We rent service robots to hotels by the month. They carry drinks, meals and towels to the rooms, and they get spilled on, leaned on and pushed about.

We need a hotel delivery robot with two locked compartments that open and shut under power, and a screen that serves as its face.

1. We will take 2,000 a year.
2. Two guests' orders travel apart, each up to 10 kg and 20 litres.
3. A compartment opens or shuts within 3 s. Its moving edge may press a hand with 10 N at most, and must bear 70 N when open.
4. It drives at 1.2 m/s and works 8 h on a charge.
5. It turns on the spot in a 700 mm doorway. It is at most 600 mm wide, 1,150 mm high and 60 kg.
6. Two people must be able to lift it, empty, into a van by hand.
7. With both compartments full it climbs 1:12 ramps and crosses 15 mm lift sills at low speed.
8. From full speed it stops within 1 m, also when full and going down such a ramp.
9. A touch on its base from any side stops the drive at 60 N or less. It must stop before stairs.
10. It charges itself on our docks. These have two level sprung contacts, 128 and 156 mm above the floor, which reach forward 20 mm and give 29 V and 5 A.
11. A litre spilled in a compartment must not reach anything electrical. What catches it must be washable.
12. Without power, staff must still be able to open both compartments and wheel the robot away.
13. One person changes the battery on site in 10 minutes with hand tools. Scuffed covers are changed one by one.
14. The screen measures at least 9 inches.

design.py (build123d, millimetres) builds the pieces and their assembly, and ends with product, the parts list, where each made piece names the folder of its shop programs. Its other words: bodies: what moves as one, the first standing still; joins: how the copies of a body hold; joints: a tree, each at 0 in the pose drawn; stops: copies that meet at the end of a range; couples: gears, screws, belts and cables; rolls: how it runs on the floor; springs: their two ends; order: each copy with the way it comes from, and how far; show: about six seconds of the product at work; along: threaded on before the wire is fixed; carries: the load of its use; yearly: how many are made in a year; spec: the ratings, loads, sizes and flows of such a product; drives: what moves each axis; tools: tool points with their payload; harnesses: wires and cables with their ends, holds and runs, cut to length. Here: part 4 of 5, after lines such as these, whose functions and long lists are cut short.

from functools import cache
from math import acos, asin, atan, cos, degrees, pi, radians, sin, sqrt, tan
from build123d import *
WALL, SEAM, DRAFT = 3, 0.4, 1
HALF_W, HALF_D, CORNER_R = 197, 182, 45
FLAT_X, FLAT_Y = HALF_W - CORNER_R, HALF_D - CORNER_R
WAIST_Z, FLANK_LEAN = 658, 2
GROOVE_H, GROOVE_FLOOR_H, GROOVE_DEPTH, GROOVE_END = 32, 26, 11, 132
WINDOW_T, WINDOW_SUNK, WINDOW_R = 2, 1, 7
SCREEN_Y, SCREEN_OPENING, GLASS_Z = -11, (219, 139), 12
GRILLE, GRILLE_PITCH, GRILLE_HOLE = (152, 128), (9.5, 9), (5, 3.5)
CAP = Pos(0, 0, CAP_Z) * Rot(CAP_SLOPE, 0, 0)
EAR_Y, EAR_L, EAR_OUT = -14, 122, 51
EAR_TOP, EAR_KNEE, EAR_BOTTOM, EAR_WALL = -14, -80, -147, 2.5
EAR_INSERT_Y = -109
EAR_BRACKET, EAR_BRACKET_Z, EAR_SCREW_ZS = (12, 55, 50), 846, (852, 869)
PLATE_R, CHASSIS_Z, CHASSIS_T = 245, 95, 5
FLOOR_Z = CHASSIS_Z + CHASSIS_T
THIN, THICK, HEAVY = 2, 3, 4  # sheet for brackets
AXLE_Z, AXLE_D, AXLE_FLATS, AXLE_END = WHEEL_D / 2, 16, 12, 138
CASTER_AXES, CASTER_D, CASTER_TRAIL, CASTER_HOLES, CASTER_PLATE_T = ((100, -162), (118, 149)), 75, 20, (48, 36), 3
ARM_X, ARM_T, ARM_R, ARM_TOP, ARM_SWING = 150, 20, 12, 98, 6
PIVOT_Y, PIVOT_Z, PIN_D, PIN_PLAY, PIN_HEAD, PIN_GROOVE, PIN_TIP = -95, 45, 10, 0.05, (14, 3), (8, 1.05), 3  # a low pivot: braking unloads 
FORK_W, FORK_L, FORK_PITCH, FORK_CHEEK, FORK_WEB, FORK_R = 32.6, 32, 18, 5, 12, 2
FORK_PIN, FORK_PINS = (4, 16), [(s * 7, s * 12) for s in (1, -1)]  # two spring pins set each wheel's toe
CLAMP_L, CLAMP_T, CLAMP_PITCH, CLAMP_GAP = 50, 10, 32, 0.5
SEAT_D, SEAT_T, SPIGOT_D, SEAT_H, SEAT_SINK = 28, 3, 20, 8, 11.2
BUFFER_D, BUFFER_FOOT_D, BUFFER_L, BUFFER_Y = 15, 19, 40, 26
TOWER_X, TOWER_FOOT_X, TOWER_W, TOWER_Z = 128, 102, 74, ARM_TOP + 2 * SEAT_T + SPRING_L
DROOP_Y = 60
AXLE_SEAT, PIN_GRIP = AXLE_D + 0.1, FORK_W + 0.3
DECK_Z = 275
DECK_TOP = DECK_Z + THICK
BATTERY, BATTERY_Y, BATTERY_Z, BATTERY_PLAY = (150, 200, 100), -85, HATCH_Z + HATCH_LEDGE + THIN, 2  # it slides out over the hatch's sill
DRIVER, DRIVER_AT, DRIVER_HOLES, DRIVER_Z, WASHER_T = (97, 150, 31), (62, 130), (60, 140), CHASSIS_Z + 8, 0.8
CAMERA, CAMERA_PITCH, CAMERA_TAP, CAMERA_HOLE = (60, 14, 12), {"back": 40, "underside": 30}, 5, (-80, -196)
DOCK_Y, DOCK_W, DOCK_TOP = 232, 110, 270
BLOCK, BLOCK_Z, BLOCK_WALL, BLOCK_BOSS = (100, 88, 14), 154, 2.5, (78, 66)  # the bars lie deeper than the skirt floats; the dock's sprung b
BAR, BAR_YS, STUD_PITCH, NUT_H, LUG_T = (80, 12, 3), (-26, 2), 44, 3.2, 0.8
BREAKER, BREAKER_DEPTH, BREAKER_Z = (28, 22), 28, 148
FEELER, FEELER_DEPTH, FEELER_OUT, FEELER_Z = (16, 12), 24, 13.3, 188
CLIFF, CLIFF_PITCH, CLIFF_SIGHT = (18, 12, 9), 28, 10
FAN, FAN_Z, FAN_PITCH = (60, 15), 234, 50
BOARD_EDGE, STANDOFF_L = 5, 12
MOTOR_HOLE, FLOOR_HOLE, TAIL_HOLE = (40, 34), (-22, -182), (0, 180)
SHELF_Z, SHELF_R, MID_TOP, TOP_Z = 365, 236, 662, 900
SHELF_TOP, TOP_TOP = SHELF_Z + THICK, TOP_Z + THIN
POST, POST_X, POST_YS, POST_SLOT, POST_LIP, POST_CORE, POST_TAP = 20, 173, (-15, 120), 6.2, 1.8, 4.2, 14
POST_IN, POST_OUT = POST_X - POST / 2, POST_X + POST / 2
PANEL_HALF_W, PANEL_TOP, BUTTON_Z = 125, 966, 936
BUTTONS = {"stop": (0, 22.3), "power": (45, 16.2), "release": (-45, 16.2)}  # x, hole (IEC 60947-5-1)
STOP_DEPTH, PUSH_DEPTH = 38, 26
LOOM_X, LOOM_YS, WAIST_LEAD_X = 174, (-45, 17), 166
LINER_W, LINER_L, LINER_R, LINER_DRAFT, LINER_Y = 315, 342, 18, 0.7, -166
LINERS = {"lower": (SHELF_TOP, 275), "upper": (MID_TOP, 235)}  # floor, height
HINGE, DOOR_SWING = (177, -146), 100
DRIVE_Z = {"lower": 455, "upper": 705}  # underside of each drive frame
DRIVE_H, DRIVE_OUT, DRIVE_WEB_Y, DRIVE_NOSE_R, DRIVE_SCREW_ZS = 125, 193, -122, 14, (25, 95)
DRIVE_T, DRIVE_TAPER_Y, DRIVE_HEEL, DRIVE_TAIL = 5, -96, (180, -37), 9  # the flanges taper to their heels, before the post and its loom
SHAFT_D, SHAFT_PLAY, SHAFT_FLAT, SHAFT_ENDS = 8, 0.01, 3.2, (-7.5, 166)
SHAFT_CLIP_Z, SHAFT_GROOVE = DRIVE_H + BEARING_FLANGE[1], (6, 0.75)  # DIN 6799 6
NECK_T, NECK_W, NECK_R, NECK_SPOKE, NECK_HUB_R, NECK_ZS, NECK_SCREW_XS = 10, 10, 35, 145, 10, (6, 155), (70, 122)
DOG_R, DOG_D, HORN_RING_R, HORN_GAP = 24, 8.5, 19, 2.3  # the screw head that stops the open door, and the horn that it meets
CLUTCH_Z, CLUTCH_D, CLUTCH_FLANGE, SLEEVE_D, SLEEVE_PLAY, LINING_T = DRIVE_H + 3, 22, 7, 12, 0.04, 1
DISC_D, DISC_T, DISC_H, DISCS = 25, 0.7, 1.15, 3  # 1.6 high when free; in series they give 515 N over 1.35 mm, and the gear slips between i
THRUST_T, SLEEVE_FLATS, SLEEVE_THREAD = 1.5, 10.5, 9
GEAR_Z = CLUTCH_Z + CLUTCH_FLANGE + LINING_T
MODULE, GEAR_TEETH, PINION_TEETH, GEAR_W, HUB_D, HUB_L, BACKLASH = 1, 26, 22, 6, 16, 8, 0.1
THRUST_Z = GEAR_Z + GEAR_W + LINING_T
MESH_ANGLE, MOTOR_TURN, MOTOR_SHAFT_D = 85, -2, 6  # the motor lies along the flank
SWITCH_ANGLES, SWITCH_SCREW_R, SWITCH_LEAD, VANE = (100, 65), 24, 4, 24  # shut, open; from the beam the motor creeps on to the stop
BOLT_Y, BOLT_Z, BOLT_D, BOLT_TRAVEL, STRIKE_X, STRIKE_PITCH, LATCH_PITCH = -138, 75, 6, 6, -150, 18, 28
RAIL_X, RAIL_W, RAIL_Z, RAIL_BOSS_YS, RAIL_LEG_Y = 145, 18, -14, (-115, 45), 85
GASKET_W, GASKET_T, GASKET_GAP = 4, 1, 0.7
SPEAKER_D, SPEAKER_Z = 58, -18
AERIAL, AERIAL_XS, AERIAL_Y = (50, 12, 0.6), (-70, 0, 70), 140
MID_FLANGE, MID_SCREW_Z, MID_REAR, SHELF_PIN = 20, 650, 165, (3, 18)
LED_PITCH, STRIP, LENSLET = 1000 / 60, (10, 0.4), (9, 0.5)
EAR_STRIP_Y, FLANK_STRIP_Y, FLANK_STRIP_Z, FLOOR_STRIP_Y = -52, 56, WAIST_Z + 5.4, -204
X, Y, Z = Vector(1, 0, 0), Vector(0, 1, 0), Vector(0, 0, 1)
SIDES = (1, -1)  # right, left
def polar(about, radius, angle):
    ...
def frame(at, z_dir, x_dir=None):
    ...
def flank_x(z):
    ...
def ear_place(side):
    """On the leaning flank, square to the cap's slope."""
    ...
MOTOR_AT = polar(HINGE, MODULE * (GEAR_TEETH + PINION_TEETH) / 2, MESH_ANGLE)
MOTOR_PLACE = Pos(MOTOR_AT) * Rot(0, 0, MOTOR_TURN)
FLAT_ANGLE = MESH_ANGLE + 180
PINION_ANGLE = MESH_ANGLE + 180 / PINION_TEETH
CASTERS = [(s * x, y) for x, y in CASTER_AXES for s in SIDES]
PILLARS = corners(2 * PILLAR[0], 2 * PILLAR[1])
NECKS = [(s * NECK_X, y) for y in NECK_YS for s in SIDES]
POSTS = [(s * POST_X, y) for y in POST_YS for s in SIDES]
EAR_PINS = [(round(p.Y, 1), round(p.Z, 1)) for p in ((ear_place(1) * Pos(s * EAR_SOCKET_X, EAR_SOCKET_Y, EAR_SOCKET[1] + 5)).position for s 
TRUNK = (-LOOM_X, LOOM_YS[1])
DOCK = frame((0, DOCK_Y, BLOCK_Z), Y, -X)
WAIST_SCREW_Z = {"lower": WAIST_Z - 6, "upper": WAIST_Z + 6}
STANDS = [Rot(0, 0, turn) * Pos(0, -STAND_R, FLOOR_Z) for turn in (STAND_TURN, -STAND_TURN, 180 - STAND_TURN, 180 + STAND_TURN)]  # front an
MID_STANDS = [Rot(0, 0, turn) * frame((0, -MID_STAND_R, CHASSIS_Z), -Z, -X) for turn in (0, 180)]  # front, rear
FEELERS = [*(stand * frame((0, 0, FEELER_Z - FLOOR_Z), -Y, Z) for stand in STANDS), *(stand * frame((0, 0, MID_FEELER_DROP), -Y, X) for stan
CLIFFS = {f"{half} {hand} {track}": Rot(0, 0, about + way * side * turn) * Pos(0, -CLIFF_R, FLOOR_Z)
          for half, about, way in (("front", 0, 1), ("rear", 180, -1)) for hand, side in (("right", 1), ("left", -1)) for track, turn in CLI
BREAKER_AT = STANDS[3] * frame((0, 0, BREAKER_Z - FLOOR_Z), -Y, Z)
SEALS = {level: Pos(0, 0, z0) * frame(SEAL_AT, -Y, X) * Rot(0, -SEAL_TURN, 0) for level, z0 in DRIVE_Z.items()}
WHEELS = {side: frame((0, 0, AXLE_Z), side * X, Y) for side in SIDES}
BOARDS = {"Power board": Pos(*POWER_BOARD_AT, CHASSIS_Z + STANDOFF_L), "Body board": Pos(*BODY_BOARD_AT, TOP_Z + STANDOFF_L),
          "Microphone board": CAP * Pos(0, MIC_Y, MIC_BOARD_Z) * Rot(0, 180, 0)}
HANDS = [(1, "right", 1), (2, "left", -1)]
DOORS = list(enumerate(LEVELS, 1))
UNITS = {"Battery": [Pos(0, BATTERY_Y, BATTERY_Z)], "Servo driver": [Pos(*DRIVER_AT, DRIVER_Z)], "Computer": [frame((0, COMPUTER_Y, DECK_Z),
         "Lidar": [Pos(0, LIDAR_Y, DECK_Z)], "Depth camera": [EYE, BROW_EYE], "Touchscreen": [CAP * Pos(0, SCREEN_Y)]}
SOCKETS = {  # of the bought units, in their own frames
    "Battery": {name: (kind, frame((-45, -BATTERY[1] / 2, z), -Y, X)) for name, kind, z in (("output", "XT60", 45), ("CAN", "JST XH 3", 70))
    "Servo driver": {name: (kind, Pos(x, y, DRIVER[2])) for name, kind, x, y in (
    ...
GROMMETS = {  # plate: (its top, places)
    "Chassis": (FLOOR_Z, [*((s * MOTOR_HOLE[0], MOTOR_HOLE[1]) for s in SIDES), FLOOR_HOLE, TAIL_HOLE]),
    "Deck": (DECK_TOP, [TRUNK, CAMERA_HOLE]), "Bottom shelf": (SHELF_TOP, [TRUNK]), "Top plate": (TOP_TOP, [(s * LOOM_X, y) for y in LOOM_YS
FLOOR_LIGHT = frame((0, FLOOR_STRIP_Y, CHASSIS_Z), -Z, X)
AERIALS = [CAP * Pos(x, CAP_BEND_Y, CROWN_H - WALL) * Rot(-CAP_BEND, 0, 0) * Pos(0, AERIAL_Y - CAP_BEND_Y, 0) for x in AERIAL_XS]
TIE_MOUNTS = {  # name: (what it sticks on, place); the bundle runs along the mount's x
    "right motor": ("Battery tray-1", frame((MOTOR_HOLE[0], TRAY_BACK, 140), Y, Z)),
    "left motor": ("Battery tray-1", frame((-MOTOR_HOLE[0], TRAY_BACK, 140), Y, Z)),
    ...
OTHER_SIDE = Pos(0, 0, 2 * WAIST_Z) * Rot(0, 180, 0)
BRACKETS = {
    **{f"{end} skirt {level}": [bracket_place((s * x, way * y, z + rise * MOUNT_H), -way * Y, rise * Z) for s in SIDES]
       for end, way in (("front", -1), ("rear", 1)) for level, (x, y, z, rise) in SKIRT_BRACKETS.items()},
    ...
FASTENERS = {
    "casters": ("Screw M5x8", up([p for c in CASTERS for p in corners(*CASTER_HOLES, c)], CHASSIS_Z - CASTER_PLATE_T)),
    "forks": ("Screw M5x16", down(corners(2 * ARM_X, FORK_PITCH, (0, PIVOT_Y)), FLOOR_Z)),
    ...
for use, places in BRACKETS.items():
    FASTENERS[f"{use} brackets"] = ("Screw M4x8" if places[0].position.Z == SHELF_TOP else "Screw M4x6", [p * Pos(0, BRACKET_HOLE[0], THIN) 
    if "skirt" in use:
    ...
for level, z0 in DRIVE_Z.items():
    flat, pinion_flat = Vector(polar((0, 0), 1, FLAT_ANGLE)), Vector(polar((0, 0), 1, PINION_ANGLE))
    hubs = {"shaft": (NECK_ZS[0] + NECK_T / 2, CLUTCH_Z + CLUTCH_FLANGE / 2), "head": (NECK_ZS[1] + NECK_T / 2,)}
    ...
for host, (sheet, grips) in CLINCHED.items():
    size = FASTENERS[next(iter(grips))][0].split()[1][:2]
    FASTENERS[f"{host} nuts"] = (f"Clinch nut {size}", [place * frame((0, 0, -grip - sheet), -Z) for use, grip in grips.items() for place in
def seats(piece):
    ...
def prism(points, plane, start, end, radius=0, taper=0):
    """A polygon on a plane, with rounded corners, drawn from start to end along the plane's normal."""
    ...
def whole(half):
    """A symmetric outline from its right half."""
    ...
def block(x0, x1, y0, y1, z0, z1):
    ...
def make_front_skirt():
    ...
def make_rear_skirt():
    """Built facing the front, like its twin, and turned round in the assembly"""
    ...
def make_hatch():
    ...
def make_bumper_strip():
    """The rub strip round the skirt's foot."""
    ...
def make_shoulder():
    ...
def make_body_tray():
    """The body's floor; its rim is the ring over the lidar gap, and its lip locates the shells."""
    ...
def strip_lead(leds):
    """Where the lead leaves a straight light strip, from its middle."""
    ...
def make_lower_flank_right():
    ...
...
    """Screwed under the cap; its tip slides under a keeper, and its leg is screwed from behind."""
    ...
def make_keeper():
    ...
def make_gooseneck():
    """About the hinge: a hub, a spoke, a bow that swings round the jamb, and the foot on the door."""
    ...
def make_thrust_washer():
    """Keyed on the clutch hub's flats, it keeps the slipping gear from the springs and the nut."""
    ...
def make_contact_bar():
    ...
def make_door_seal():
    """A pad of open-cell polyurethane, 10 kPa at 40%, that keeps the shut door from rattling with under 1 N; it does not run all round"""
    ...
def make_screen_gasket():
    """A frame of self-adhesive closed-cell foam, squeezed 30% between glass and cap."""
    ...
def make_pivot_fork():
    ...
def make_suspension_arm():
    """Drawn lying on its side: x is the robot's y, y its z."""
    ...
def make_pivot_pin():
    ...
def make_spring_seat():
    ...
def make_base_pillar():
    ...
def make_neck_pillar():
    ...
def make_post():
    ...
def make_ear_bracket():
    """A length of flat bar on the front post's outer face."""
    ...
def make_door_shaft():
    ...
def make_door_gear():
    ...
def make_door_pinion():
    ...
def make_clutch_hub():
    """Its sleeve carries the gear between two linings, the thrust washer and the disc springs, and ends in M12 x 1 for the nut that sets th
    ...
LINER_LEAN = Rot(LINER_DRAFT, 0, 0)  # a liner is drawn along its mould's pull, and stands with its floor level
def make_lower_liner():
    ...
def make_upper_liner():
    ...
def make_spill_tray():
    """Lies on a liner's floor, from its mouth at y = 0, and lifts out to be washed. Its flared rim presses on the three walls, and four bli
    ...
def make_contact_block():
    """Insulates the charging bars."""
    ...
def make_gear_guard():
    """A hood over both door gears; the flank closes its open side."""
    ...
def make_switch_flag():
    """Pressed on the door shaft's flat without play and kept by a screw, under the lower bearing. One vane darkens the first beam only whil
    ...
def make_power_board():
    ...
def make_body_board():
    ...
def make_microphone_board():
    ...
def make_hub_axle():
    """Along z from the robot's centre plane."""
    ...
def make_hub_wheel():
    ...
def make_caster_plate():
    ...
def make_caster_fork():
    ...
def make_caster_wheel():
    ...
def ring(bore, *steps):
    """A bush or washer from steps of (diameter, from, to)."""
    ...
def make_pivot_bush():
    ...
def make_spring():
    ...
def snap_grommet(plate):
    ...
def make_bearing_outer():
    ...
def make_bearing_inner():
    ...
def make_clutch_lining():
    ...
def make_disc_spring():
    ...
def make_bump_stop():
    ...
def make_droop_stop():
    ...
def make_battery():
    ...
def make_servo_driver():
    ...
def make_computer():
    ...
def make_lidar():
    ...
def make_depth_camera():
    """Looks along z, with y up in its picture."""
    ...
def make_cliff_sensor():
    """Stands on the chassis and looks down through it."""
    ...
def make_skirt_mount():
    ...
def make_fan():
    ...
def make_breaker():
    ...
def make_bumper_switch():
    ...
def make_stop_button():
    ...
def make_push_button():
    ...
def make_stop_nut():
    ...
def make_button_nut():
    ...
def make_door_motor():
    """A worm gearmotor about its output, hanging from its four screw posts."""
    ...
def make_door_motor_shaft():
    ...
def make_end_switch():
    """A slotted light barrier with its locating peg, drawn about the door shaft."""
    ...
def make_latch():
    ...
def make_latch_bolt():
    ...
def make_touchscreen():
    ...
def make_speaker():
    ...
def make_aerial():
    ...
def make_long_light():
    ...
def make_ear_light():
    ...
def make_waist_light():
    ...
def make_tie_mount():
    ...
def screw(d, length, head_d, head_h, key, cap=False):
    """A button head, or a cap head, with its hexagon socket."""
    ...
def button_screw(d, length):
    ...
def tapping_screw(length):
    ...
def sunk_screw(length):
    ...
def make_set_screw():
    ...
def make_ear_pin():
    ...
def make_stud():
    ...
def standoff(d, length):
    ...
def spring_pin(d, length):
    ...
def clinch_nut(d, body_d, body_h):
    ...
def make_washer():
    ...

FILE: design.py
def hexagon_nut(d, across, height):
    with BuildPart() as part:
        with BuildSketch():
            RegularPolygon(across / 2, 6, major_radius=False)
            Circle(d / 2, mode=Mode.SUBTRACT)
        extrude(amount=height)
    return part.part


def make_slot_nut():
    with BuildPart() as part:
        add(prism(whole([(2.9, -1), (2.9, 0), (5.2, 0), (5.2, 1.3), (3.3, 3.2)]), Plane.YZ, -4.5, 7))
        with Locations((4.7, 0, 2.9)):  # the sprung ball that keeps it where it is put
            Sphere(1.5)
        Hole(2)
    return part.part


def circlip(groove, outer, thick):
    with BuildPart() as part:
        add(ring(groove, (outer, 0, thick)))
        add(block(0, outer, -0.425 * groove, 0.425 * groove, 0, thick), mode=Mode.SUBTRACT)
    return part.part


if __name__ == "__main__":
    fork, tower, arm, clamp, pin, seat, spring = make_pivot_fork(), make_spring_tower(), make_suspension_arm(), make_axle_clamp(), make_pivot_pin(), make_spring_seat(), make_spring()
    axle, wheel, bush, pin_clip, bump_stop, droop_stop = make_hub_axle(), make_hub_wheel(), make_pivot_bush(), circlip(PIN_GROOVE[0], 16, 1), make_bump_stop(), make_droop_stop()
    caster_plate, caster_fork, caster_wheel = make_caster_plate(), make_caster_fork(), make_caster_wheel()
    base_pillar, neck_pillar, post, bracket, tie_mount = make_base_pillar(), make_neck_pillar(), make_post(), make_shell_bracket(), make_tie_mount()
    contact_bar, camera, bumper, push_button, button_nut = make_contact_bar(), make_depth_camera(), make_bumper_strip(), make_push_button(), make_button_nut()
    drive_frame, shaft, gooseneck, gear, pinion, flag, guard = make_drive_frame(), make_door_shaft(), make_gooseneck(), make_door_gear(), make_door_pinion(), make_switch_flag(), make_gear_guard()
    door_motor, motor_shaft, outer_ring, inner_ring, end_switch = make_door_motor(), make_door_motor_shaft(), make_bearing_outer(), make_bearing_inner(), make_end_switch()
    latch_plate, latch, bolt, strike, seal = make_latch_plate(), make_latch(), make_latch_bolt(), make_strike(), make_door_seal()
    front_lens, flank_lens, waist_light, long_light, ear_light = make_front_lens(), make_flank_lens(), make_waist_light(), make_long_light(), make_ear_light()
    ear, ear_lens, ear_insert, cap_rail, keeper, speaker, aerial = make_ear(), make_ear_lens(), make_ear_insert(), make_cap_rail(), make_keeper(), make_speaker(), make_aerial()
    hub, lining, thrust_washer, disc_spring, clutch_nut = make_clutch_hub(), make_clutch_lining(), make_thrust_washer(), make_disc_spring(), hexagon_nut(SLEEVE_D, 18, 6)
    shaft_clip, pad, stand, feeler, cliff_sensor = circlip(SHAFT_GROOVE[0], 12, 0.7), make_battery_pad(), make_switch_stand(), make_bumper_switch(), make_cliff_sensor()
    spill_tray, ear_bracket, ear_pin, middle_stand = make_spill_tray(), make_ear_bracket(), make_ear_pin(), make_middle_stand()
    levels = DRIVE_Z.values()
    bearings = [frame((*HINGE, z0 + z), outward) for z0 in levels for z, outward in ((0, -Z), (DRIVE_H, Z))]

    discs = [frame((*HINGE, z0 + THRUST_Z + THRUST_T + (k + k % 2) * DISC_H), Z * (-1) ** k) for z0 in levels for k in range(DISCS)]
    latches = [frame((-POST_IN, BOLT_Y, z0 + BOLT_Z), -X, Y) for z0 in levels]

    def fitted(name, piece):
        return [place * piece for place in seats(name)]

    def grommets(thickness, *plates):
        piece = snap_grommet(thickness)
        return [Pos(x, y, z) * piece for z, places in map(GROMMETS.get, plates) for x, y in places]

    assembly = Compound(children=[
        Pos(0, 0, CHASSIS_Z) * make_chassis(),  # Chassis-1
        *[Pos(x, y) * caster_plate for x, y in CASTERS],  # Caster plate
        *[Pos(x, y) * caster_fork for x, y in CASTERS],  # Caster fork
        *[frame((x, y + CASTER_TRAIL, CASTER_D / 2), X) * caster_wheel for x, y in CASTERS],  # Caster wheel
        *[Pos(s * ARM_X, PIVOT_Y, CHASSIS_Z) * fork for s in SIDES],  # Pivot fork
        *[frame((s * ARM_X - ARM_T / 2, 0, 0), X, Y) * arm for s in SIDES],  # Suspension arm
        *[frame((s * ARM_X + k * ARM_T / 2, PIVOT_Y, PIVOT_Z), k * X) * bush for s in SIDES for k in SIDES],  # Pivot bush
        *[frame((s * (ARM_X + FORK_W / 2), PIVOT_Y, PIVOT_Z), -s * X) * pin for s in SIDES],  # Pivot pin
        *[frame((s * (ARM_X + FORK_W / 2 - PIN_GRIP), PIVOT_Y, PIVOT_Z), -s * X, Z) * pin_clip for s in SIDES],  # Circlip
        *[WHEELS[s] * axle for s in SIDES],  # Hub motor stator
        *[WHEELS[s] * wheel for s in SIDES],  # Hub motor wheel
        *[Pos(s * ARM_X, 0, AXLE_Z - AXLE_FLATS / 2 - CLAMP_T) * clamp for s in SIDES],  # Axle clamp
        *[frame((s * ARM_X, 0, z), way) * seat for z, way in ((ARM_TOP, Z), (TOWER_Z, -Z)) for s in SIDES],  # Spring seat
        *[Pos(s * ARM_X, 0, ARM_TOP + SEAT_T) * spring for s in SIDES],  # Spring
        *[frame((s * ARM_X, 0, FLOOR_Z), Z, s * X) * tower for s in SIDES],  # Spring tower
        *[Pos(s * ARM_X, BUFFER_Y, TOWER_Z) * bump_stop for s in SIDES],  # Bump stop
        *[frame((s * ARM_X, DROOP_Y, FLOOR_Z), -Z) * droop_stop for s in SIDES],  # Droop stop
        UNITS["Battery"][0] * make_battery_tray(),  # Battery tray-1
        UNITS["Battery"][0] * make_battery(),  # Battery-1
        UNITS["Battery"][0] * make_battery_strap(),  # Battery strap-1
        *[UNITS["Battery"][0] * frame(at, way, X) * pad for at, way in (((0, 0, BATTERY[2]), Z), ((0, -BATTERY[1] / 2, BATTERY[2] / 2), -Y))],  # Battery pad
        UNITS["Servo driver"][0] * make_servo_driver(),  # Servo driver-1
        BOARDS["Power board"] * make_power_board(),  # Power board-1
        Pos(0, DOCK_Y, FLOOR_Z) * make_dock_bracket(),  # Dock bracket-1
        DOCK * make_contact_block(),  # Contact block-1
        *[DOCK * Pos(0, y, BLOCK[2]) * contact_bar for y in BAR_YS],  # Contact bar
        *[place * stand for place in STANDS],  # Switch stand
        *[place * middle_stand for place in MID_STANDS],  # Middle stand
        *[place * feeler for place in FEELERS],  # Bumper switch
        BREAKER_AT * make_breaker(),  # Breaker-1
        *[place * cliff_sensor for place in CLIFFS.values()],  # Cliff sensor
        frame((0, DOCK_Y - THIN, FAN_Z), -Y, X) * make_fan(),  # Fan-1
        *[Pos(x, y, FLOOR_Z) * base_pillar for x, y in PILLARS],  # Base pillar
        Pos(0, 0, DECK_Z) * make_deck(),  # Deck-1
        UNITS["Computer"][0] * make_computer(),  # Computer-1
        Pos() * make_sensor_plate(),  # Sensor plate-1
        Pos() * make_camera_bracket(),  # Camera bracket-1
        UNITS["Lidar"][0] * make_lidar(),  # Lidar-1
        *[place * camera for place in UNITS["Depth camera"]],  # Depth camera
        *[Pos(x, y, DECK_TOP) * neck_pillar for x, y in NECKS],  # Neck pillar
        *grommets(CHASSIS_T, "Chassis"),  # Chassis grommet
        *grommets(THICK, "Deck", "Bottom shelf"),  # Neck grommet
        *grommets(THIN, "Top plate"),  # Top grommet
        *[place * tie_mount for _, place in TIE_MOUNTS.values()],  # Tie mount
        Pos() * make_front_skirt(),  # Front skirt-1
        Rot(0, 0, 180) * make_rear_skirt(),  # Rear skirt-1
        *[Rot(0, 0, turn) * bumper for turn in (0, 180)],  # Bumper strip
        Pos() * make_hatch(),  # Hatch-1
        Pos() * make_shoulder(),  # Shoulder-1
        Pos() * make_body_tray(),  # Body tray-1
        Pos(0, 0, SHELF_Z) * make_bottom_shelf(),  # Bottom shelf-1
        *[Pos(x, y, SHELF_TOP) * post for x, y in POSTS],  # Post
        Pos(0, 0, MID_TOP) * make_middle_shelf(),  # Middle shelf-1
        Pos(0, 0, TOP_Z) * make_top_plate(),  # Top plate-1
        Pos(0, LINER_Y, SHELF_TOP) * LINER_LEAN.inverse() * make_lower_liner(),  # Lower liner-1
        Pos(0, LINER_Y, MID_TOP) * LINER_LEAN.inverse() * make_upper_liner(),  # Upper liner-1
        *[Pos(0, LINER_Y, floor + WALL) * spill_tray for floor, _ in LINERS.values()],  # Spill tray
        *[place * seal for place in SEALS.values()],  # Door seal
        Pos() * make_lower_door(),  # Lower door-1
        Pos() * make_upper_door(),  # Upper door-1
        Pos() * make_lower_door_panel(),  # Lower door panel-1
        Pos() * make_upper_door_panel(),  # Upper door panel-1
        *[Pos(0, 0, z0 + BOLT_Z) * strike for z0 in levels],  # Strike
        *[Pos(0, 0, z0) * drive_frame for z0 in levels],  # Drive frame
        *[place * outer_ring for place in bearings],  # Bearing outer ring
        *[place * inner_ring for place in bearings],  # Bearing inner ring
        *[Pos(*HINGE, z0) * Rot(0, 0, FLAT_ANGLE) * shaft for z0 in levels],  # Door shaft
        *[Pos(*HINGE, z0 + z) * gooseneck for z0 in levels for z in NECK_ZS],  # Gooseneck
        *[frame((*HINGE, z0 + SHAFT_CLIP_Z), Z, Y) * shaft_clip for z0 in levels],  # Shaft clip
        *[Pos(*HINGE, z0 + CLUTCH_Z) * Rot(0, 0, FLAT_ANGLE) * hub for z0 in levels],  # Clutch hub
        *[Pos(*HINGE, z0 + z - LINING_T) * lining for z0 in levels for z in (GEAR_Z, THRUST_Z)],  # Clutch lining
        *[Pos(*HINGE, z0 + GEAR_Z) * Rot(0, 0, FLAT_ANGLE) * gear for z0 in levels],  # Door gear
        *[Pos(*HINGE, z0 + THRUST_Z) * Rot(0, 0, FLAT_ANGLE) * thrust_washer for z0 in levels],  # Thrust washer
        *[place * disc_spring for place in discs],  # Disc spring
        *[Pos(*HINGE, z0 + THRUST_Z + THRUST_T + DISCS * DISC_H) * clutch_nut for z0 in levels],  # Clutch nut
        *[Pos(0, 0, z0 + DRIVE_H) * guard for z0 in levels],  # Gear guard
        *[Pos(*MOTOR_AT, z0 + GEAR_Z + GEAR_W) * Rot(0, 0, PINION_ANGLE) * Rot(180, 0, 0) * pinion for z0 in levels],  # Door pinion
        *[Pos(0, 0, z0 + DRIVE_H - DRIVE_T) * MOTOR_PLACE * door_motor for z0 in levels],  # Door motor
        *[Pos(*MOTOR_AT, z0 + DRIVE_H - DRIVE_T) * Rot(0, 0, PINION_ANGLE) * motor_shaft for z0 in levels],  # Door motor shaft
        *[Pos(*HINGE, z0 + SHAFT_ENDS[0] - THIN) * flag for z0 in levels],  # Switch flag
        *[Pos(*HINGE, z0) * Rot(0, 0, turn) * end_switch for z0 in levels for turn in SWITCH_ANGLES],  # End switch
        *[frame((-POST_IN, 0, z0), X, Y) * latch_plate for z0 in levels],  # Latch plate
        *[place * latch for place in latches],  # Latch
        *[place * bolt for place in latches],  # Latch bolt
        Pos() * make_sill(),  # Sill-1
        Pos() * make_waist_rail(),  # Waist rail-1
        *[place * waist_light for place in (Pos(), OTHER_SIDE)],  # Waist light
        *[place * front_lens for place in (Pos(), OTHER_SIDE)],  # Front lens
        *[place * flank_lens for place in (Pos(), OTHER_SIDE)],  # Flank lens
        frame((0, GROOVE_DEPTH - HALF_D, WAIST_Z), -Y, X) * make_badge(),  # Badge-1
        Pos() * make_brow(),  # Brow-1
        Plane.XZ.offset(HALF_D - WINDOW_SUNK).location * make_window(),  # Window-1
        Pos() * make_lower_flank_right(),  # Lower flank right-1
        Pos() * make_lower_flank_left(),  # Lower flank left-1
        Pos() * make_upper_flank_right(),  # Upper flank right-1
        Pos() * make_upper_flank_left(),  # Upper flank left-1
        Pos() * make_rear_shell(),  # Rear shell-1
        *[place * long_light for place in (*(frame((s * (HALF_W - GROOVE_DEPTH), FLANK_STRIP_Y, FLANK_STRIP_Z), s * X, Y) for s in SIDES), FLOOR_LIGHT)],  # Long light
        *[ear_place(s) * Pos(0, EAR_STRIP_Y) * ear_light for s in SIDES],  # Ear light
        *[Pos(x, 0) * ear_bracket for x in (POST_OUT, -POST_OUT - EAR_BRACKET[0])],  # Ear bracket
        *[frame((s * POST_OUT, *at), s * X) * ear_pin for s in SIDES for at in EAR_PINS],  # Ear pin
        *[ear_place(s) * ear for s in SIDES],  # Ear
        *[ear_place(s) * ear_lens for s in SIDES],  # Ear lens
        *[ear_place(s) * frame((0, EAR_INSERT_Y, EAR_OUT - EAR_WALL), -Z, X) * ear_insert for s in SIDES],  # Ear insert
        *[place * bracket for places in BRACKETS.values() for place in places],  # Shell bracket
        BOARDS["Body board"] * make_body_board(),  # Body board-1
        frame((BUTTONS["stop"][0], HALF_D - WALL, BUTTON_Z), Y) * make_stop_button(),  # Stop button-1
        frame((BUTTONS["stop"][0], HALF_D - WALL - THIN, BUTTON_Z), -Y) * make_stop_nut(),  # Stop button nut-1
        *[frame((BUTTONS[use][0], HALF_D - WALL, BUTTON_Z), Y) * push_button for use in ("power", "release")],  # Push button
        *[frame((BUTTONS[use][0], HALF_D - WALL - THIN, BUTTON_Z), -Y) * button_nut for use in ("power", "release")],  # Push button nut
        *[Pos(s * RAIL_X, 0, TOP_TOP) * keeper for s in SIDES],  # Keeper
        *[Pos(s * RAIL_X, 0, TOP_TOP) * cap_rail for s in SIDES],  # Cap rail
        CAP * make_cap(),  # Cap-1
        CAP * Pos(0, SCREEN_Y, GLASS_Z + GASKET_GAP - GASKET_T) * make_screen_gasket(),  # Screen gasket-1
        UNITS["Touchscreen"][0] * make_touchscreen(),  # Touchscreen-1
        BOARDS["Microphone board"] * make_microphone_board(),  # Microphone board-1
        *[CAP * Pos(s * GRILLE[0], GRILLE[1], SPEAKER_Z) * speaker for s in SIDES],  # Speaker
        *[place * aerial for place in AERIALS],  # Aerial
        *fitted("Screw M3x6", button_screw(3, 6)),  # Screw M3x6
        *fitted("Screw M3x8", button_screw(3, 8)),  # Screw M3x8
        *fitted("Screw M3x10", button_screw(3, 10)),  # Screw M3x10
        *fitted("Screw M4x6", button_screw(4, 6)),  # Screw M4x6
        *fitted("Screw M4x8", button_screw(4, 8)),  # Screw M4x8
        *fitted("Screw M4x10", button_screw(4, 10)),  # Screw M4x10
        *fitted("Screw M4x20", button_screw(4, 20)),  # Screw M4x20
        *fitted("Screw M5x8", button_screw(5, 8)),  # Screw M5x8
        *fitted("Screw M5x10", button_screw(5, 10)),  # Screw M5x10
        *fitted("Screw M5x12", button_screw(5, 12)),  # Screw M5x12
        *fitted("Screw M5x16", button_screw(5, 16)),  # Screw M5x16
        *fitted("Screw M5x25", button_screw(5, 25)),  # Screw M5x25
        *fitted("Screw M5x30", button_screw(5, 30)),  # Screw M5x30
        *fitted("Screw M6x16", button_screw(6, 16)),  # Screw M6x16
        *fitted("Cap screw M5x8", screw(5, 8, DOG_D, 5, 4, cap=True)),  # Cap screw M5x8
        *fitted("Cap screw M6x20", screw(6, 20, 10, 6, 5, cap=True)),  # Cap screw M6x20
        *fitted("Sunk screw M5x12", sunk_screw(12)),  # Sunk screw M5x12
        *fitted("Sunk screw M5x20", sunk_screw(20)),  # Sunk screw M5x20
        *fitted("Set screw", make_set_screw()),  # Set screw
        *fitted("Tapping screw 9.5", tapping_screw(9.5)),  # Tapping screw 9.5
        *fitted("Tapping screw 13", tapping_screw(13)),  # Tapping screw 13
        *fitted("Tapping screw 25", tapping_screw(25)),  # Tapping screw 25
        *fitted("Stud", make_stud()),  # Stud
        *fitted("Nut", hexagon_nut(4, 7, NUT_H)),  # Nut
        *fitted("Washer", make_washer()),  # Washer
        *fitted("Standoff", standoff(3, STANDOFF_L)),  # Standoff
        *fitted("Short standoff", standoff(4, DRIVER_Z - CHASSIS_Z)),  # Short standoff
        *fitted("Tall standoff", standoff(4, BATTERY_Z - THIN - CHASSIS_Z)),  # Tall standoff
        *fitted("Skirt mount", make_skirt_mount()),  # Skirt mount
        *fitted("Shelf pin", spring_pin(*SHELF_PIN)),  # Shelf pin
        *fitted("Fork pin", spring_pin(*FORK_PIN)),  # Fork pin
        *fitted("Clinch nut M3", clinch_nut(3, 6.3, 1.5)),  # Clinch nut M3
        *fitted("Clinch nut M4", clinch_nut(4, 7.9, 2)),  # Clinch nut M4
        *fitted("Clinch nut M5", clinch_nut(5, 8.7, 2)),  # Clinch nut M5
        *fitted("Slot nut", make_slot_nut()),  # Slot nut
    ])


# ======== Wiring

def copies(name, *numbers):
    return [f"{name}-{n}" for n in numbers]


def named(use):
    """The copies of one use's fasteners."""
    piece, places = FASTENERS[use]
    before = sum(len(p) for name, p in list(FASTENERS.values())[:list(FASTENERS).index(use)] if name == piece)
    return copies(piece, *range(before + 1, before + len(places) + 1))


def xyz(vector):
    return [round(v, 3) for v in Vector(vector)]


def in_cap(*point):
    return xyz((CAP * Pos(*point)).position)


def end(on, by, at, out, row=None, **more):
    return {"on": on, "by": by, "at": xyz(at), "out": xyz(out), **({"row": xyz(row)} if row else {}), **more}


def plug(unit, socket, n=1, **more):
    kind, place = SOCKETS[unit][socket]
    mouth = Plane(UNITS[unit][n - 1] * place)
    return end(f"{unit}-{n}", kind, mouth.origin, mouth.z_dir, mouth.x_dir, **more)


def inline(by, at, out, mates):
    return {"by": by, "at": xyz(at), "out": xyz(out), "row": xyz(Z), "mates": mates}


def header(board, n):
    return {"board": f"{board} board-1", "ref": f"J{n}", "keyed": "coloured housing"}


def tie_mounts(on):
    return [f"Tie mount-{n}" for n, (copy, _) in enumerate(TIE_MOUNTS.values(), 1) if copy == on]


def on_mount(name, bundle):
    base = Plane(TIE_MOUNTS[name][1])
    return {"tie": f"Tie mount-{list(TIE_MOUNTS).index(name) + 1}", "at": xyz(base.origin + base.z_dir * (4.2 + bundle / 2)), "along": xyz(base.x_dir)}


def on_post(side, face, z, bundle):
    """A tie round a front post, with the bundle before (-1) or behind (1) it."""
    return {"tie": f"Post-{SIDES.index(side) + 1}", "at": [side * POST_X, POST_YS[0] + face * (POST + bundle + 0.6) / 2, z], "along": [0, 0, 1]}


def breakout(at, along):
    return {"at": xyz(at), "along": xyz(along)}


def wires(start, finish, size, *rows, first=1):
    """Wires from pin to pin in their order, from rows of (net, colour, amps)."""
    return [[net, f"{start}.{first + k}", f"{finish}.{k + 1}", f"{size} {colour}", amps] for k, (net, colour, amps) in enumerate(rows)]


def light_wires(start, finish, data):
    return wires(start, finish, "AWG26", ("+5V", "red", 0.45), (data, "green", 0.01), ("GND", "black", 0.45))


def lead(name, after, start, finish, way, holds=None, **conductors):
    """A harness of one run, from end a to end b."""
    return {"name": name, "after": after, "ends": {"a": start, "b": finish}, "holds": holds or {}, "runs": [["a", *way, "b"]], **conductors}


def ready_made(kind, d, amps):
    return [{"kind": kind, "d": d, "from": "a", "to": "b", "amps": amps}]


def tabs(on, by, place, depth, at=(0, 0), **more):
    """Tabs at the back of a panel switch."""
    back = Plane(place * Pos(*at, -depth))
    return end(on, by, back.origin, -back.z_dir, back.x_dir, **more)


def bumper_ends(*numbers):
    return {f"{name} switch": tabs(f"Bumper switch-{n}", "spade 2.8", FEELERS[n - 1], FEELER_DEPTH, pitch=7) for n, name in zip(numbers, ("right", "left", "middle"))}


def bumper_loop(half):
    """The three break contacts of a skirt half lie in series, so a broken wire or a pulled plug reads as a bump."""
    return [[net, start, finish, f"AWG22 {colour}", 0.01] for net, start, finish, colour in (
        (f"{half}_BUMPER", "input.1", "left switch.1", "white"), (f"{half}_LOOP1", "left switch.2", "middle switch.1", "grey"),
        (f"{half}_LOOP2", "middle switch.2", "right switch.1", "violet"), ("GND", "right switch.2", "input.2", "black"))]


def cliff_ends(half):
    return {name.removeprefix(f"{half} "): end(f"Cliff sensor-{n}", "lead", place.position + Z * CLIFF[2], Z, Plane(place).x_dir) for n, (name, place) in enumerate(CLIFFS.items(), 1) if name.startswith(half)}


def cliff_wires(half):
    return [wire for k, name in enumerate(cliff_ends(half))
            for wire in wires("input", name, "AWG26", ("+3V3", "brown", 0.03), (f"{half.upper()}_CLIFF{k + 1}", "black", 0.01), ("GND", "blue", 0.03), first=3 + 3 * k)]


# Rail     Source                                        Feeds, by harness
# VBAT     battery 25.6 V, breaker 16 A, first pole      power board; the pack reports charge and temperature over CAN (Battery)
# CHARGE   dock 29 V 5 A, breaker's second pole          VBAT, through a diode and F2 7.5 A (Charging)
# VDRIVE   F1 15 A, relay K1 30 A; 12 A                  servo driver (Driver supply), and from it both hub motors with their encoders (Right and Left motor)
# STOP     +24V, stop button's first contact; 0.15 A     coil of K1, and apart from it the precharge of VDRIVE, through a switch and 330 ohms (Buttons, Trunk)
# RUN      +24V, stop button's second contact; 1.4 A     GO (Trunk), latches by two MOSFETs (Latches), door motors by a diode and two DRV8871 (Doors, Lower and Upper drive)
# GO       RUN, switched by the controller; 10 mA        the driver's enable input (Driver CAN), and the switch of K1's coil, which goes off 1.3 to 2.2 s after it
# VLOGIC   +24V, F4 0.5 A; 0.1 A                         the driver's logic and the encoders, which stay on in a stop (Driver CAN)
# +24V     F3 5 A; 3.7 A                                 both boards' converters, VLOGIC, STOP and RUN (Trunk)
# +12V     a 3 A converter on each board; 1.6 and 1.3 A  computer with lidar and camera on USB (Computer), fan (Fan); touch computer with camera, microphones, speakers (Screen)
# +5V      a 3 A converter on each board; 0.6 and 2.4 A  light strips, and 3.3 V for the controllers, which read bumpers and cliff sensors (Front, Rear), end and bolt switches, and buttons
# The stop button cuts doors and latches at once and makes the driver brake at 1.2 m/s2; a capacitor holds K1 for that second, then it opens and the driver shorts the windings.
# After a bump, a cliff or a lost link the controller drops GO, and the driver has braked to rest before K1 opens; the precharge is on only for the second before K1 closes.
# K1 closes only on a precharged VDRIVE, which the controller reads back to find a welded contact. The wheels have no holding brake.
# The release button lifts the short over CAN, also while the stop is pressed; with the breaker off or a flat pack the driver's transistors are open, and the wheels roll free.
# The breaker is the main switch; the power button only wakes the computers or sends them to sleep.
USB = ready_made("USB cable", 3.5, 0.5)
PACK_POLE, DOCK_POLE = ({name: tabs("Breaker-1", "spade 6.3", BREAKER_AT, BREAKER_DEPTH, (8 * s, 5.5 * pole)) for name, s in zip(("line", "load"), SIDES)} for pole in (-1, 1))
HARNESSES = [
    {"name": "Battery", "after": "@contacts",
     "ends": {"pack": plug("Battery", "output"), "gauge": plug("Battery", "CAN"), "board": header("Power", 1), "bus": header("Power", 11), **PACK_POLE},
     "holds": {"front": on_mount("battery front", 7), "rear": on_mount("battery rear", 7), "y": breakout((-88, 70, 170), Y)},
     "runs": [["pack", 130, [-70, -228, 160], "front"], ["gauge", 130, [-72, -215, 185], "front"], {"via": ["front", 148, "rear", 95, "y"], "cover": "sleeve"},
              ["y", 100, "line"], ["y", 150, "board"], ["y", 65, "bus"], ["board", 175, "load"]],
     "wires": [["PACK", "pack.2", "line.1", "AWG14 silicone red", 15], ["VBAT", "load.1", "board.2", "AWG14 silicone red", 15], ["GND", "pack.1", "board.1", "AWG14 silicone black", 15],
               *wires("bus", "gauge", "AWG24", ("CANH", "yellow", 0.05), ("CANL", "green", 0.05))]},
    {"name": "Charging", "after": "@contacts",
     "ends": {"board": header("Power", 3), **DOCK_POLE, **{name: end(stud, "ring M4", (STUD_PITCH / 2, DOCK_Y + BLOCK[2] - BLOCK_WALL - NUT_H, BLOCK_Z + z), -X, -Y)
                                                         for name, stud, z in zip(("minus", "plus"), named("studs")[1::2], BAR_YS)}},
     "holds": {"y": breakout((-10, 212, 175), Y), "fork": breakout((-70, 150, 195), X)},
     "runs": [{"via": ["board", 110, "fork"], "cover": "twisted"}, {"via": ["fork", 95, "y"], "cover": "twisted"}, ["y", 60, "plus"], ["y", 75, "minus"], ["fork", 105, "line"], ["fork", 115, "load"]],
     "wires": [["DOCK", "plus.1", "line.1", "AWG18 orange", 5], ["CHARGE", "load.1", "board.1", "AWG18 orange", 5], ["GND", "board.2", "minus.1", "AWG18 black", 5]]},
    lead("Driver supply", "@contacts", header("Power", 2), plug("Servo driver", "supply"), [140, [-10, 160, 172]], wires=wires("a", "b", "AWG16 silicone", ("GND", "black", 12), ("VDRIVE", "red", 12))),
    lead("Driver CAN", "@contacts", header("Power", 6), plug("Servo driver", "CAN"), [80],
         wires=wires("a", "b", "AWG24", ("CANH", "yellow", 0.05), ("CANL", "green", 0.05), ("GND", "black", 0.1), ("GO", "violet", 0.01), ("VLOGIC", "red", 0.1))),
    lead("Fan", "@contacts", header("Power", 7), end("Fan-1", "lead", (-FAN[0] / 2, DOCK_Y - THIN - FAN[1] / 2, FAN_Z - 18), -X, Y), [140], wires=wires("a", "b", "AWG26", ("+12V", "red", 0.1), ("FAN", "black", 0.1))),
    lead("Computer", "@deck", header("Power", 5), plug("Computer", "supply"), [165, "deck", 75], {"deck": on_mount("computer", 3.5)},
         wires=wires("a", "b", "AWG22", ("+12V", "red", 1.5), ("CANH", "yellow", 0.05), ("GND", "black", 1.5), ("CANL", "green", 0.05))),
    lead("Lidar", "Computer-1", plug("Lidar", "data", exit=[0, 1, 0]), plug("Computer", "lidar"), [75], cables=USB),
    lead("Base camera", "Computer-1", plug("Depth camera", "data"), plug("Computer", "camera"), [100, [*CAMERA_HOLE, DECK_Z], "deck", 85], {"deck": on_mount("base camera", 3.5)}, cables=USB),
    {"name": "Front", "after": "@contacts",
     "ends": {"lights": header("Power", 8), "input": header("Power", 9), **bumper_ends(1, 2, 5), **cliff_ends("front"),
              "strip": end("Long light-3", "lead", (-strip_lead(7), FLOOR_STRIP_Y, CHASSIS_Z - STRIP[1]), -Z, Y)},
     "holds": {name: on_mount(f"floor {name}", bundle) for name, bundle in (("rear", 6), ("side", 6), ("front", 6), ("nose", 5), ("right", 4), ("front right", 3.5), ("front left", 2.5))},
     "runs": [["lights", 60, "rear"], ["input", 80, "rear"], {"via": ["rear", 90, "side", 87, "front", 77, "nose", 110, "right"], "cover": "tape"}, ["nose", 100, [*FLOOR_HOLE, CHASSIS_Z], "strip"],
              ["nose", 85, [*FLOOR_HOLE, CHASSIS_Z], "middle switch"], ["front", 120, "left switch"], ["front", 80, "left inner"], ["side", 85, "front left", 65, "left outer"],
              ["right", 45, "right inner"], ["right", 145, "front right", 65, "right outer"], ["front right", 105, "right switch"]],
     "wires": light_wires("lights", "strip", "FLOOR") + bumper_loop("FRONT") + cliff_wires("front")},
    {"name": "Rear", "after": "@contacts",
     "ends": {"input": header("Power", 10), **bumper_ends(3, 4, 6), **cliff_ends("rear")},
     "holds": {"y": breakout((-74, 196, 160), Z), **{name: on_mount(f"floor {name}", bundle) for name, bundle in (("tail", 4), ("dock", 3.5), ("rear right", 3.5), ("rear left", 2.5))}},
     "runs": [["input", 45, "y"], ["y", 65, "left inner"], ["y", 125, "left switch"], ["y", 145, "rear left", 65, "left outer"], ["tail", 70, [*TAIL_HOLE, CHASSIS_Z], "middle switch"],
              ["y", 105, "tail", 135, [60, 208.5, FLOOR_Z + 8], "dock", 95, "rear right", 65, "right outer"], ["tail", 100, "right inner"], ["rear right", 105, "right switch"]],
     "wires": bumper_loop("REAR") + cliff_wires("rear")},
    {"name": "Trunk", "after": "@top",
     "ends": {"base": header("Power", 4), "body": header("Body", 1), "a": plug("Computer", "network"), "b": plug("Touchscreen", "network")},
     "holds": {"low": breakout((*TRUNK, DECK_Z - 2), Z), "high": breakout((-138, 28, 930), (1, 0.4, 0)), **{f"t{k}": on_post(-1, 1, z, 8) for k, z in enumerate((405, 478, 612, 725, 835))},
               "tower": on_mount("trunk", 4.2)},
     "runs": [["base", 90, "tower", 127, "low"], ["a", 100, "low"],
              {"via": ["low", 135, [*TRUNK, SHELF_Z], "t0", 73, "t1", 134, "t2", 113, "t3", 110, "t4", 125, [*TRUNK, TOP_Z], "high"], "cover": "braid"},
              ["high", 80, "body"], ["high", 195, [-90, 110, 950], "b"]],
     "wires": [[net, f"base.{pin}", f"body.{pin}", size, amps] for net, pin, size, amps in (
         ("+24V", 1, "AWG20 red", 2.6), ("STOP", 2, "AWG24 orange", 0.15), ("CANH", 3, "AWG24 yellow", 0.05), ("GND", 4, "AWG20 black", 2.6),
         ("RUN", 5, "AWG24 violet", 0.01), ("CANL", 6, "AWG24 green", 0.05))],
     "cables": ready_made("Cat6 slim patch cable", 3.8, 0.05)},
    {"name": "Buttons", "after": "@top",
     "ends": {"board": header("Body", 12), **{use: end(copy, by, (BUTTONS[use][0], HALF_D - WALL - depth, BUTTON_Z), -Y, X, pitch=5.5) for use, copy, by, depth in (
         ("stop", "Stop button-1", "spade 2.8", STOP_DEPTH), ("power", "Push button-1", "solder", PUSH_DEPTH), ("release", "Push button-2", "solder", PUSH_DEPTH))}},
     "runs": [["board", 70, "stop"], ["board", 100, "power"], ["board", 120, "release"]],
     "wires": wires("board", "stop", "AWG22", ("VSTOP", "red", 0.15), ("STOP", "orange", 0.15), ("VRUN", "brown", 1.4), ("RUN", "violet", 1.4))
     + wires("board", "power", "AWG26", ("POWER", "white", 0.01), ("GND", "black", 0.01), first=5)
     + wires("board", "release", "AWG26", ("RELEASE", "blue", 0.01), ("GND", "black", 0.01), first=7)},
    lead("Screen", "@top", header("Body", 13), plug("Touchscreen", "supply"), [125, [-5, 105, 960]],
         wires=wires("a", "b", "AWG24", ("+12V", "red", 1.3), ("GND", "black", 1.3), ("TX>RX", "white", 0.01), ("RX>TX", "blue", 0.01))),
    lead("Brow camera", "@top", plug("Depth camera", "data", 2), plug("Touchscreen", "camera"), [90, "left", 170, "front", 120, "rear", 165],
         {k: on_mount(f"camera {k}", 3.5) for k in ("left", "front", "rear")}, cables=USB),

    lead("Microphones", "Touchscreen-1", header("Microphone", 1), plug("Touchscreen", "microphones"), [55],
         wires=wires("a", "b", "AWG28", *((net, colour, 0.01) for net, colour in zip("+3V3 GND SCK WS SD0 SD1 SD2 SD3".split(), "red black yellow green white blue grey violet".split())))),
    *(lead(f"Aerial {n}", "Touchscreen-1", end(f"Aerial-{n}", "lead", (place * Pos(0, -AERIAL[1] / 2, -0.8)).position, -Plane(place).y_dir),
           plug("Touchscreen", f"aerial {n}") | {"row": xyz(Plane(CAP).z_dir), "exit": [1, 0, 0]}, [80], cables=ready_made("coax", 1.13, 0.01)) for n, place in enumerate(AERIALS, 1)),
]
for n, name, side in HANDS:
    title, ear = name.title(), Plane(ear_place(side))
    motor_cores = [*((phase, f"{colour} 1 mm2", 7) for phase, colour in zip("UVW", ("yellow", "green", "blue"))),
                   *((line, colour, 0.05) for line, colour in (("5V", "red"), ("0V", "black"), ("A", "white"), ("B", "grey"), ("ANGLE", "violet")))]
    HARNESSES += [
        lead(f"{title} motor", "Servo driver-1", end(f"Hub motor stator-{n}", "lead", (side * AXLE_END, 0, AXLE_Z), -side * X), plug("Servo driver", name, keyed="coloured housing"),
             [170, [side * 75, 15, 52], [side * MOTOR_HOLE[0], MOTOR_HOLE[1] - 4, CHASSIS_Z], "tray", 140 - 20 * side], {"tray": on_mount(f"{name} motor", 6.5)},
             cables=[{"kind": "8x0.25 flexible motor cable", "d": 6.5, "from": "a", "to": "b",
                      "cores": [[f"{name.upper()}_{net}", str(pin), str(pin), colour, amps] for pin, (net, colour, amps) in enumerate(motor_cores, 1)]}]),
        lead(f"{title} flank light", f"Long light-{n}", header("Body", 7 + n) | {"after": f"@{name} flank"},
             end(f"Long light-{n}", "lead", (side * (HALF_W - GROOVE_DEPTH), FLANK_STRIP_Y - strip_lead(7), WAIST_SCREW_Z["upper"]), -side * X, Y),
             [255, [side * (LOOM_X + 3), LOOM_YS[1] + 6, TOP_Z], "wall", 140], {"wall": {"by": "tape", "on": f"Upper flank {name}-1", "at": xyz((side * (flank_x(780) - WALL - 1.3), LOOM_YS[1], 780)), "along": [0, 0, 1]}},
             wires=light_wires("a", "b", "FLANK")),
        lead(f"{title} ear light", f"@{name} flank", header("Body", 9 + n), end(f"Ear light-{n}", "lead", ear.from_local_coords((side * strip_lead(5), EAR_STRIP_Y)), -ear.z_dir, ear.y_dir),
             [150], wires=light_wires("a", "b", "EAR")),
        lead(f"{title} speaker", "Touchscreen-1", plug("Touchscreen", name, keyed="by reach"), end(f"Speaker-{n}", "solder", in_cap(side * (GRILLE[0] - 14), GRILLE[1], SPEAKER_Z - 12), -side * X, Plane(CAP).y_dir, pitch=3),
             [85], wires=wires("a", "b", "AWG24", (f"{name.upper()}+", "red", 1.5), (f"{name.upper()}-", "black", 1.5))),
    ]


def post_loom(name, n, side, bundle):
    """The loom that climbs a front post to the body board; the waist light's lead plugs into it behind the rail."""
    ties = {at: on_post(side, -1, z, bundle) for at, z in (("lower head", DRIVE_Z["lower"] + 145), ("upper foot", DRIVE_Z["upper"] - 8), ("upper head", DRIVE_Z["upper"] + 133))}
    return {"name": name, "after": "Latch-2",
            "ends": {"lights": header("Body", 5 + n), "strip": inline("Micro-Fit 3", WAIST_PLUGS[side], Y, f"Waist light {n}.a")},
            "holds": ties | {"top": on_mount(f"{name.lower()} loom", bundle)},
            "runs": [{"via": ["lower head", 98, "upper foot", 142, "upper head", 117, [side * LOOM_X, LOOM_YS[0], TOP_Z], "top"], "cover": "tape"}, ["strip", 75, "upper foot"], ["top", 85, "lights"]],
            "wires": light_wires("lights", "strip", "WAIST")}


def waist_lead(n, side):
    """The strip comes with its lead, whose plug goes through the rail before the strip is stuck down."""
    floor = -FLAT_Y - sqrt((CORNER_R - GROOVE_DEPTH) ** 2 - (WAIST_LEAD_X - FLAT_X) ** 2)
    return lead(f"Waist light {n}", f"Waist light-{n}", inline("Micro-Fit 3", WAIST_PLUGS[side], -Y, f"{('Doors', 'Latches')[n - 1]}.strip"),
                end(f"Waist light-{n}", "lead", (side * WAIST_LEAD_X, floor, WAIST_Z), Y, Z), [80], wires=light_wires("a", "b", "WAIST"))


def drive_nets(level):
    """The eight pins of a door drive's plug, by the end that they serve."""
    net = level.upper()
    return {**{state: [("+3V3", "brown", 0.02), (f"{net}_{state.upper()}", "black", 0.01), ("GND", "blue", 0.02)] for state in ("shut", "open")},
            "motor": [(f"{net}_A", "red", 0.3), (f"{net}_B", "blue", 0.3)]}


def drive_loom(n, level):
    """Wired on the bench with its door drive, which then comes and goes by one plug."""
    z0 = DRIVE_Z[level]
    return {"name": f"{level.title()} drive", "after": tie_mounts(f"Drive frame-{n}")[-1],
            "ends": {"plug": inline("Micro-Fit 2x4", DRIVE_PLUGS[level], -Y, f"Doors.{level} drive"),
                     "motor": end(f"Door motor-{n}", "solder", (*polar(MOTOR_AT, 62, 90 + MOTOR_TURN), z0 + DRIVE_H - DRIVE_T - 15),
                                  Plane(MOTOR_PLACE).y_dir, Plane(MOTOR_PLACE).x_dir, pitch=12),
                     **{state: end(f"End switch-{2 * n - 1 + k}", "lead", (*polar(HINGE, 20, turn), z0 - 9), polar((0, 0), 1, turn), Z)
                        for k, (state, turn) in enumerate(zip(("shut", "open"), SWITCH_ANGLES))}},
            "holds": {name: on_mount(f"{level} drive {name}", 3.5) for name in ("foot", "web")},
            "runs": [["shut", 55, "foot"], ["open", 55, "foot"], {"via": ["foot", 110, [188, -50, z0 + 3], [176, -75, z0 + 20], "web"], "cover": "sleeve"},
                     ["motor", 135, [186, -44, z0 + 85], [184, -60, z0 + 40], "web"], ["web", 45, "plug"]],
            "wires": [wire for k, (to, rows) in enumerate(drive_nets(level).items()) for wire in wires("plug", to, "AWG26", *rows, first=1 + 3 * k)]}


TO_HEADER, TO_DRIVE = {"lower": 130, "upper": 100}, {"lower": 95, "upper": 80}
WAIST_PLUGS = {side: (side * POST_X, -85, WAIST_Z) for side in SIDES}
DRIVE_PLUGS = {level: (POST_X - 3, -68, z0 + 72) for level, z0 in DRIVE_Z.items()}
doors, latch_loom = post_loom("Doors", 1, 1, 5.5), post_loom("Latches", 2, -1, 4.5)
for n, level in DOORS:
    z0, net = DRIVE_Z[level], level.upper()
    doors["ends"] |= {level: header("Body", 1 + n), f"{level} drive": inline("Micro-Fit 2x4", DRIVE_PLUGS[level], Y, f"{level.title()} drive.plug")}
    doors["runs"] += [["top", TO_HEADER[level], level], [f"{level} drive", TO_DRIVE[level], f"{level} head"]]
    doors["wires"] += wires(level, f"{level} drive", "AWG26", *(row for rows in drive_nets(level).values() for row in rows))
    latch_loom["ends"] |= {level: header("Body", 3 + n), f"{level} coil": end(f"Latch-{n}", "lead", (-POST_X, BOLT_Y + 8.5, z0 + BOLT_Z), Y, X)}
    latch_loom["runs"] += [["top", TO_HEADER[level], level], [f"{level} coil", 145, f"{level} head"]]
    latch_loom["wires"] += wires(level, f"{level} coil", "AWG26", ("RUN", "red", 0.4), (f"{net}_LATCH", "grey", 0.4), (f"{net}_LOCKED", "white", 0.01), ("GND", "black", 0.01))
HARNESSES += [doors, latch_loom, *(drive_loom(*door) for door in DOORS), *(waist_lead(n, side) for n, _, side in HANDS)]


# ======== Product

def brackets(use):
    first = 2 * list(BRACKETS).index(use)
    return copies("Shell bracket", first + 1, first + 2)


def put(names, way=Z, travel=60):
    return {"put": [names] if isinstance(names, str) else names, "from": list(way), "travel": travel}


def led(names, *moves):
    return {"put": [names] if isinstance(names, str) else names, "path": [list(move) for move in moves]}


def fasten(*uses, travel=30, backward=False):
    """One step for each use and each direction from which its fasteners come."""
    steps = {}
    for use in uses:
        for name, place in zip(named(use), FASTENERS[use][1]):
            way = Plane(place).z_dir * (-1 if backward else 1)
            steps.setdefault((use, *(round(v, 4) for v in way)), []).append(name)
    return [put(names, key[1:], travel) for key, names in steps.items()]


def group(name, first, *steps):
    return {"group": name, "steps": [{"put": [first] if isinstance(first, str) else first}, *steps]}


def clinched(host):
    """A sheet with its nuts pressed in."""
    return group(f"{host} with nuts", host, *fasten(f"{host} nuts", travel=10))


def nutted_brackets(use, way=Z):
    names = [f"{use} bracket {k}" for k in (1, 2)]
    return [*(group(name, bracket, put(nut, Plane(BRACKETS[use][0]).y_dir)) for name, bracket, nut in zip(names, brackets(use), named(f"{use} nuts"))),
            *(put(f"@{name}", way) for name in names), *fasten(f"{use} brackets")]


def wheel_steps(n, name, side):
    return [group(f"{name} wheel", f"Suspension arm-{n}", put(f"Pivot bush-{2 * n - 1}", X), put(f"Pivot bush-{2 * n}", -X),
                  put([f"Hub motor stator-{n}", f"Hub motor wheel-{n}"], -Z, 150), put(f"Axle clamp-{n}", -Z), *fasten(f"{name} clamp"),
                  put(f"Spring seat-{n}"), *fasten(f"{name} seat")),
            put(f"@{name} wheel", Z, 200) | {"turn": {"at": [0, 0, AXLE_Z], "axis": [1, 0, 0], "angle": 45}},  # nose down through the well, then up into the fork
            put(f"Pivot pin-{n}", side * X), put(f"Circlip-{n}", -Z), put(f"Spring-{n}", Z, 100),
            group(f"{name} tower", f"Spring tower-{n}", put([f"Bump stop-{n}", f"Spring seat-{n + 2}"], -Z, 100), put(named("buffers")[n - 1]), put(named("top seats")[n - 1], -Z, 100)),
            put(f"@{name} tower", Z, 120)]


def clutch_stack(n):
    return [f"Clutch lining-{2 * n - 1}", f"Door gear-{n}", f"Clutch lining-{2 * n}", f"Thrust washer-{n}", *copies("Disc spring", *range(DISCS * (n - 1) + 1, DISCS * n + 1)), f"Clutch nut-{n}"]


def door_steps(n, level):
    low, high, title = 2 * n - 1, 2 * n, level.title()
    return [group(f"{level} leaf", f"{title} door-1", put(f"{title} door panel-1", Y, 90), *fasten(f"{level} door panel"), put(f"Strike-{n}", Y), *fasten(f"{level} strike")),
            group(f"{level} clutch", f"Clutch hub-{n}", *map(put, clutch_stack(n))),
            group(f"{level} shaft", f"Door shaft-{n}", put(f"Shaft clip-{n}", -Y)),
            group(f"{level} gooseneck", f"Gooseneck-{low}", *fasten(f"{level} dog")),
            group(f"{level} door", f"Drive frame-{n}",
                  *(put([f"Bearing outer ring-{k}", f"Bearing inner ring-{k}"], outward) for k, outward in ((low, -Z), (high, Z))),
                  led([f"Door motor-{n}", f"Door motor shaft-{n}"], -30 * Z, 60 * X), *fasten(f"{level} motor"), put(f"Door pinion-{n}"), *fasten(f"{level} pinion"),
                  put(f"@{level} gooseneck", -X), put(f"@{level} shaft", Z, 190), put(f"@{level} clutch"), *fasten(f"{level} shaft"),
                  put(f"Gear guard-{n}"), *fasten(f"{level} guard"), put(f"Gooseneck-{high}"), *fasten(f"{level} head"),
                  put([f"Switch flag-{n}", *copies("End switch", low, high)], -Z), *fasten(f"{level} flag", f"{level} switches"),
                  *(put(mount, way) for mount, way in zip(tie_mounts(f"Drive frame-{n}"), (-Z, X))),
                  put(f"@{level} leaf", -Y), *fasten(f"{level} goosenecks")),
            put(f"@{level} door", -Y, 400), *fasten(f"{level} drive"),
            put([f"Latch-{n}", f"Latch bolt-{n}"], -X), *fasten(f"{level} latch")]


def flank_steps(n, name, side):
    out, square = side * X, Plane(ear_place(side)).z_dir
    return [group(f"{name} ear", f"Ear-{n}", put(f"Ear lens-{n}", -square), put(f"Ear insert-{n}", -square)),
            group(f"{name} flank", f"Upper flank {name}-1", put([f"Ear light-{n}", f"Long light-{n}"], out), put(f"@{name} ear", square), *fasten(f"{name} ear", travel=50),
                  put(brackets(f"{name} flank"), -out), *fasten(f"{name} flank")),
            group(f"lower {name} flank", f"Lower flank {name}-1", put(brackets("flank feet")[n - 1], -out), put(named("flank feet")[n - 1], -out)),
            put(f"@lower {name} flank", out, 120), led(named("flank feet brackets")[n - 1], 320 * Z, 100 * out), put(f"@{name} flank", out, 120), *fasten(f"{name} flank brackets")]
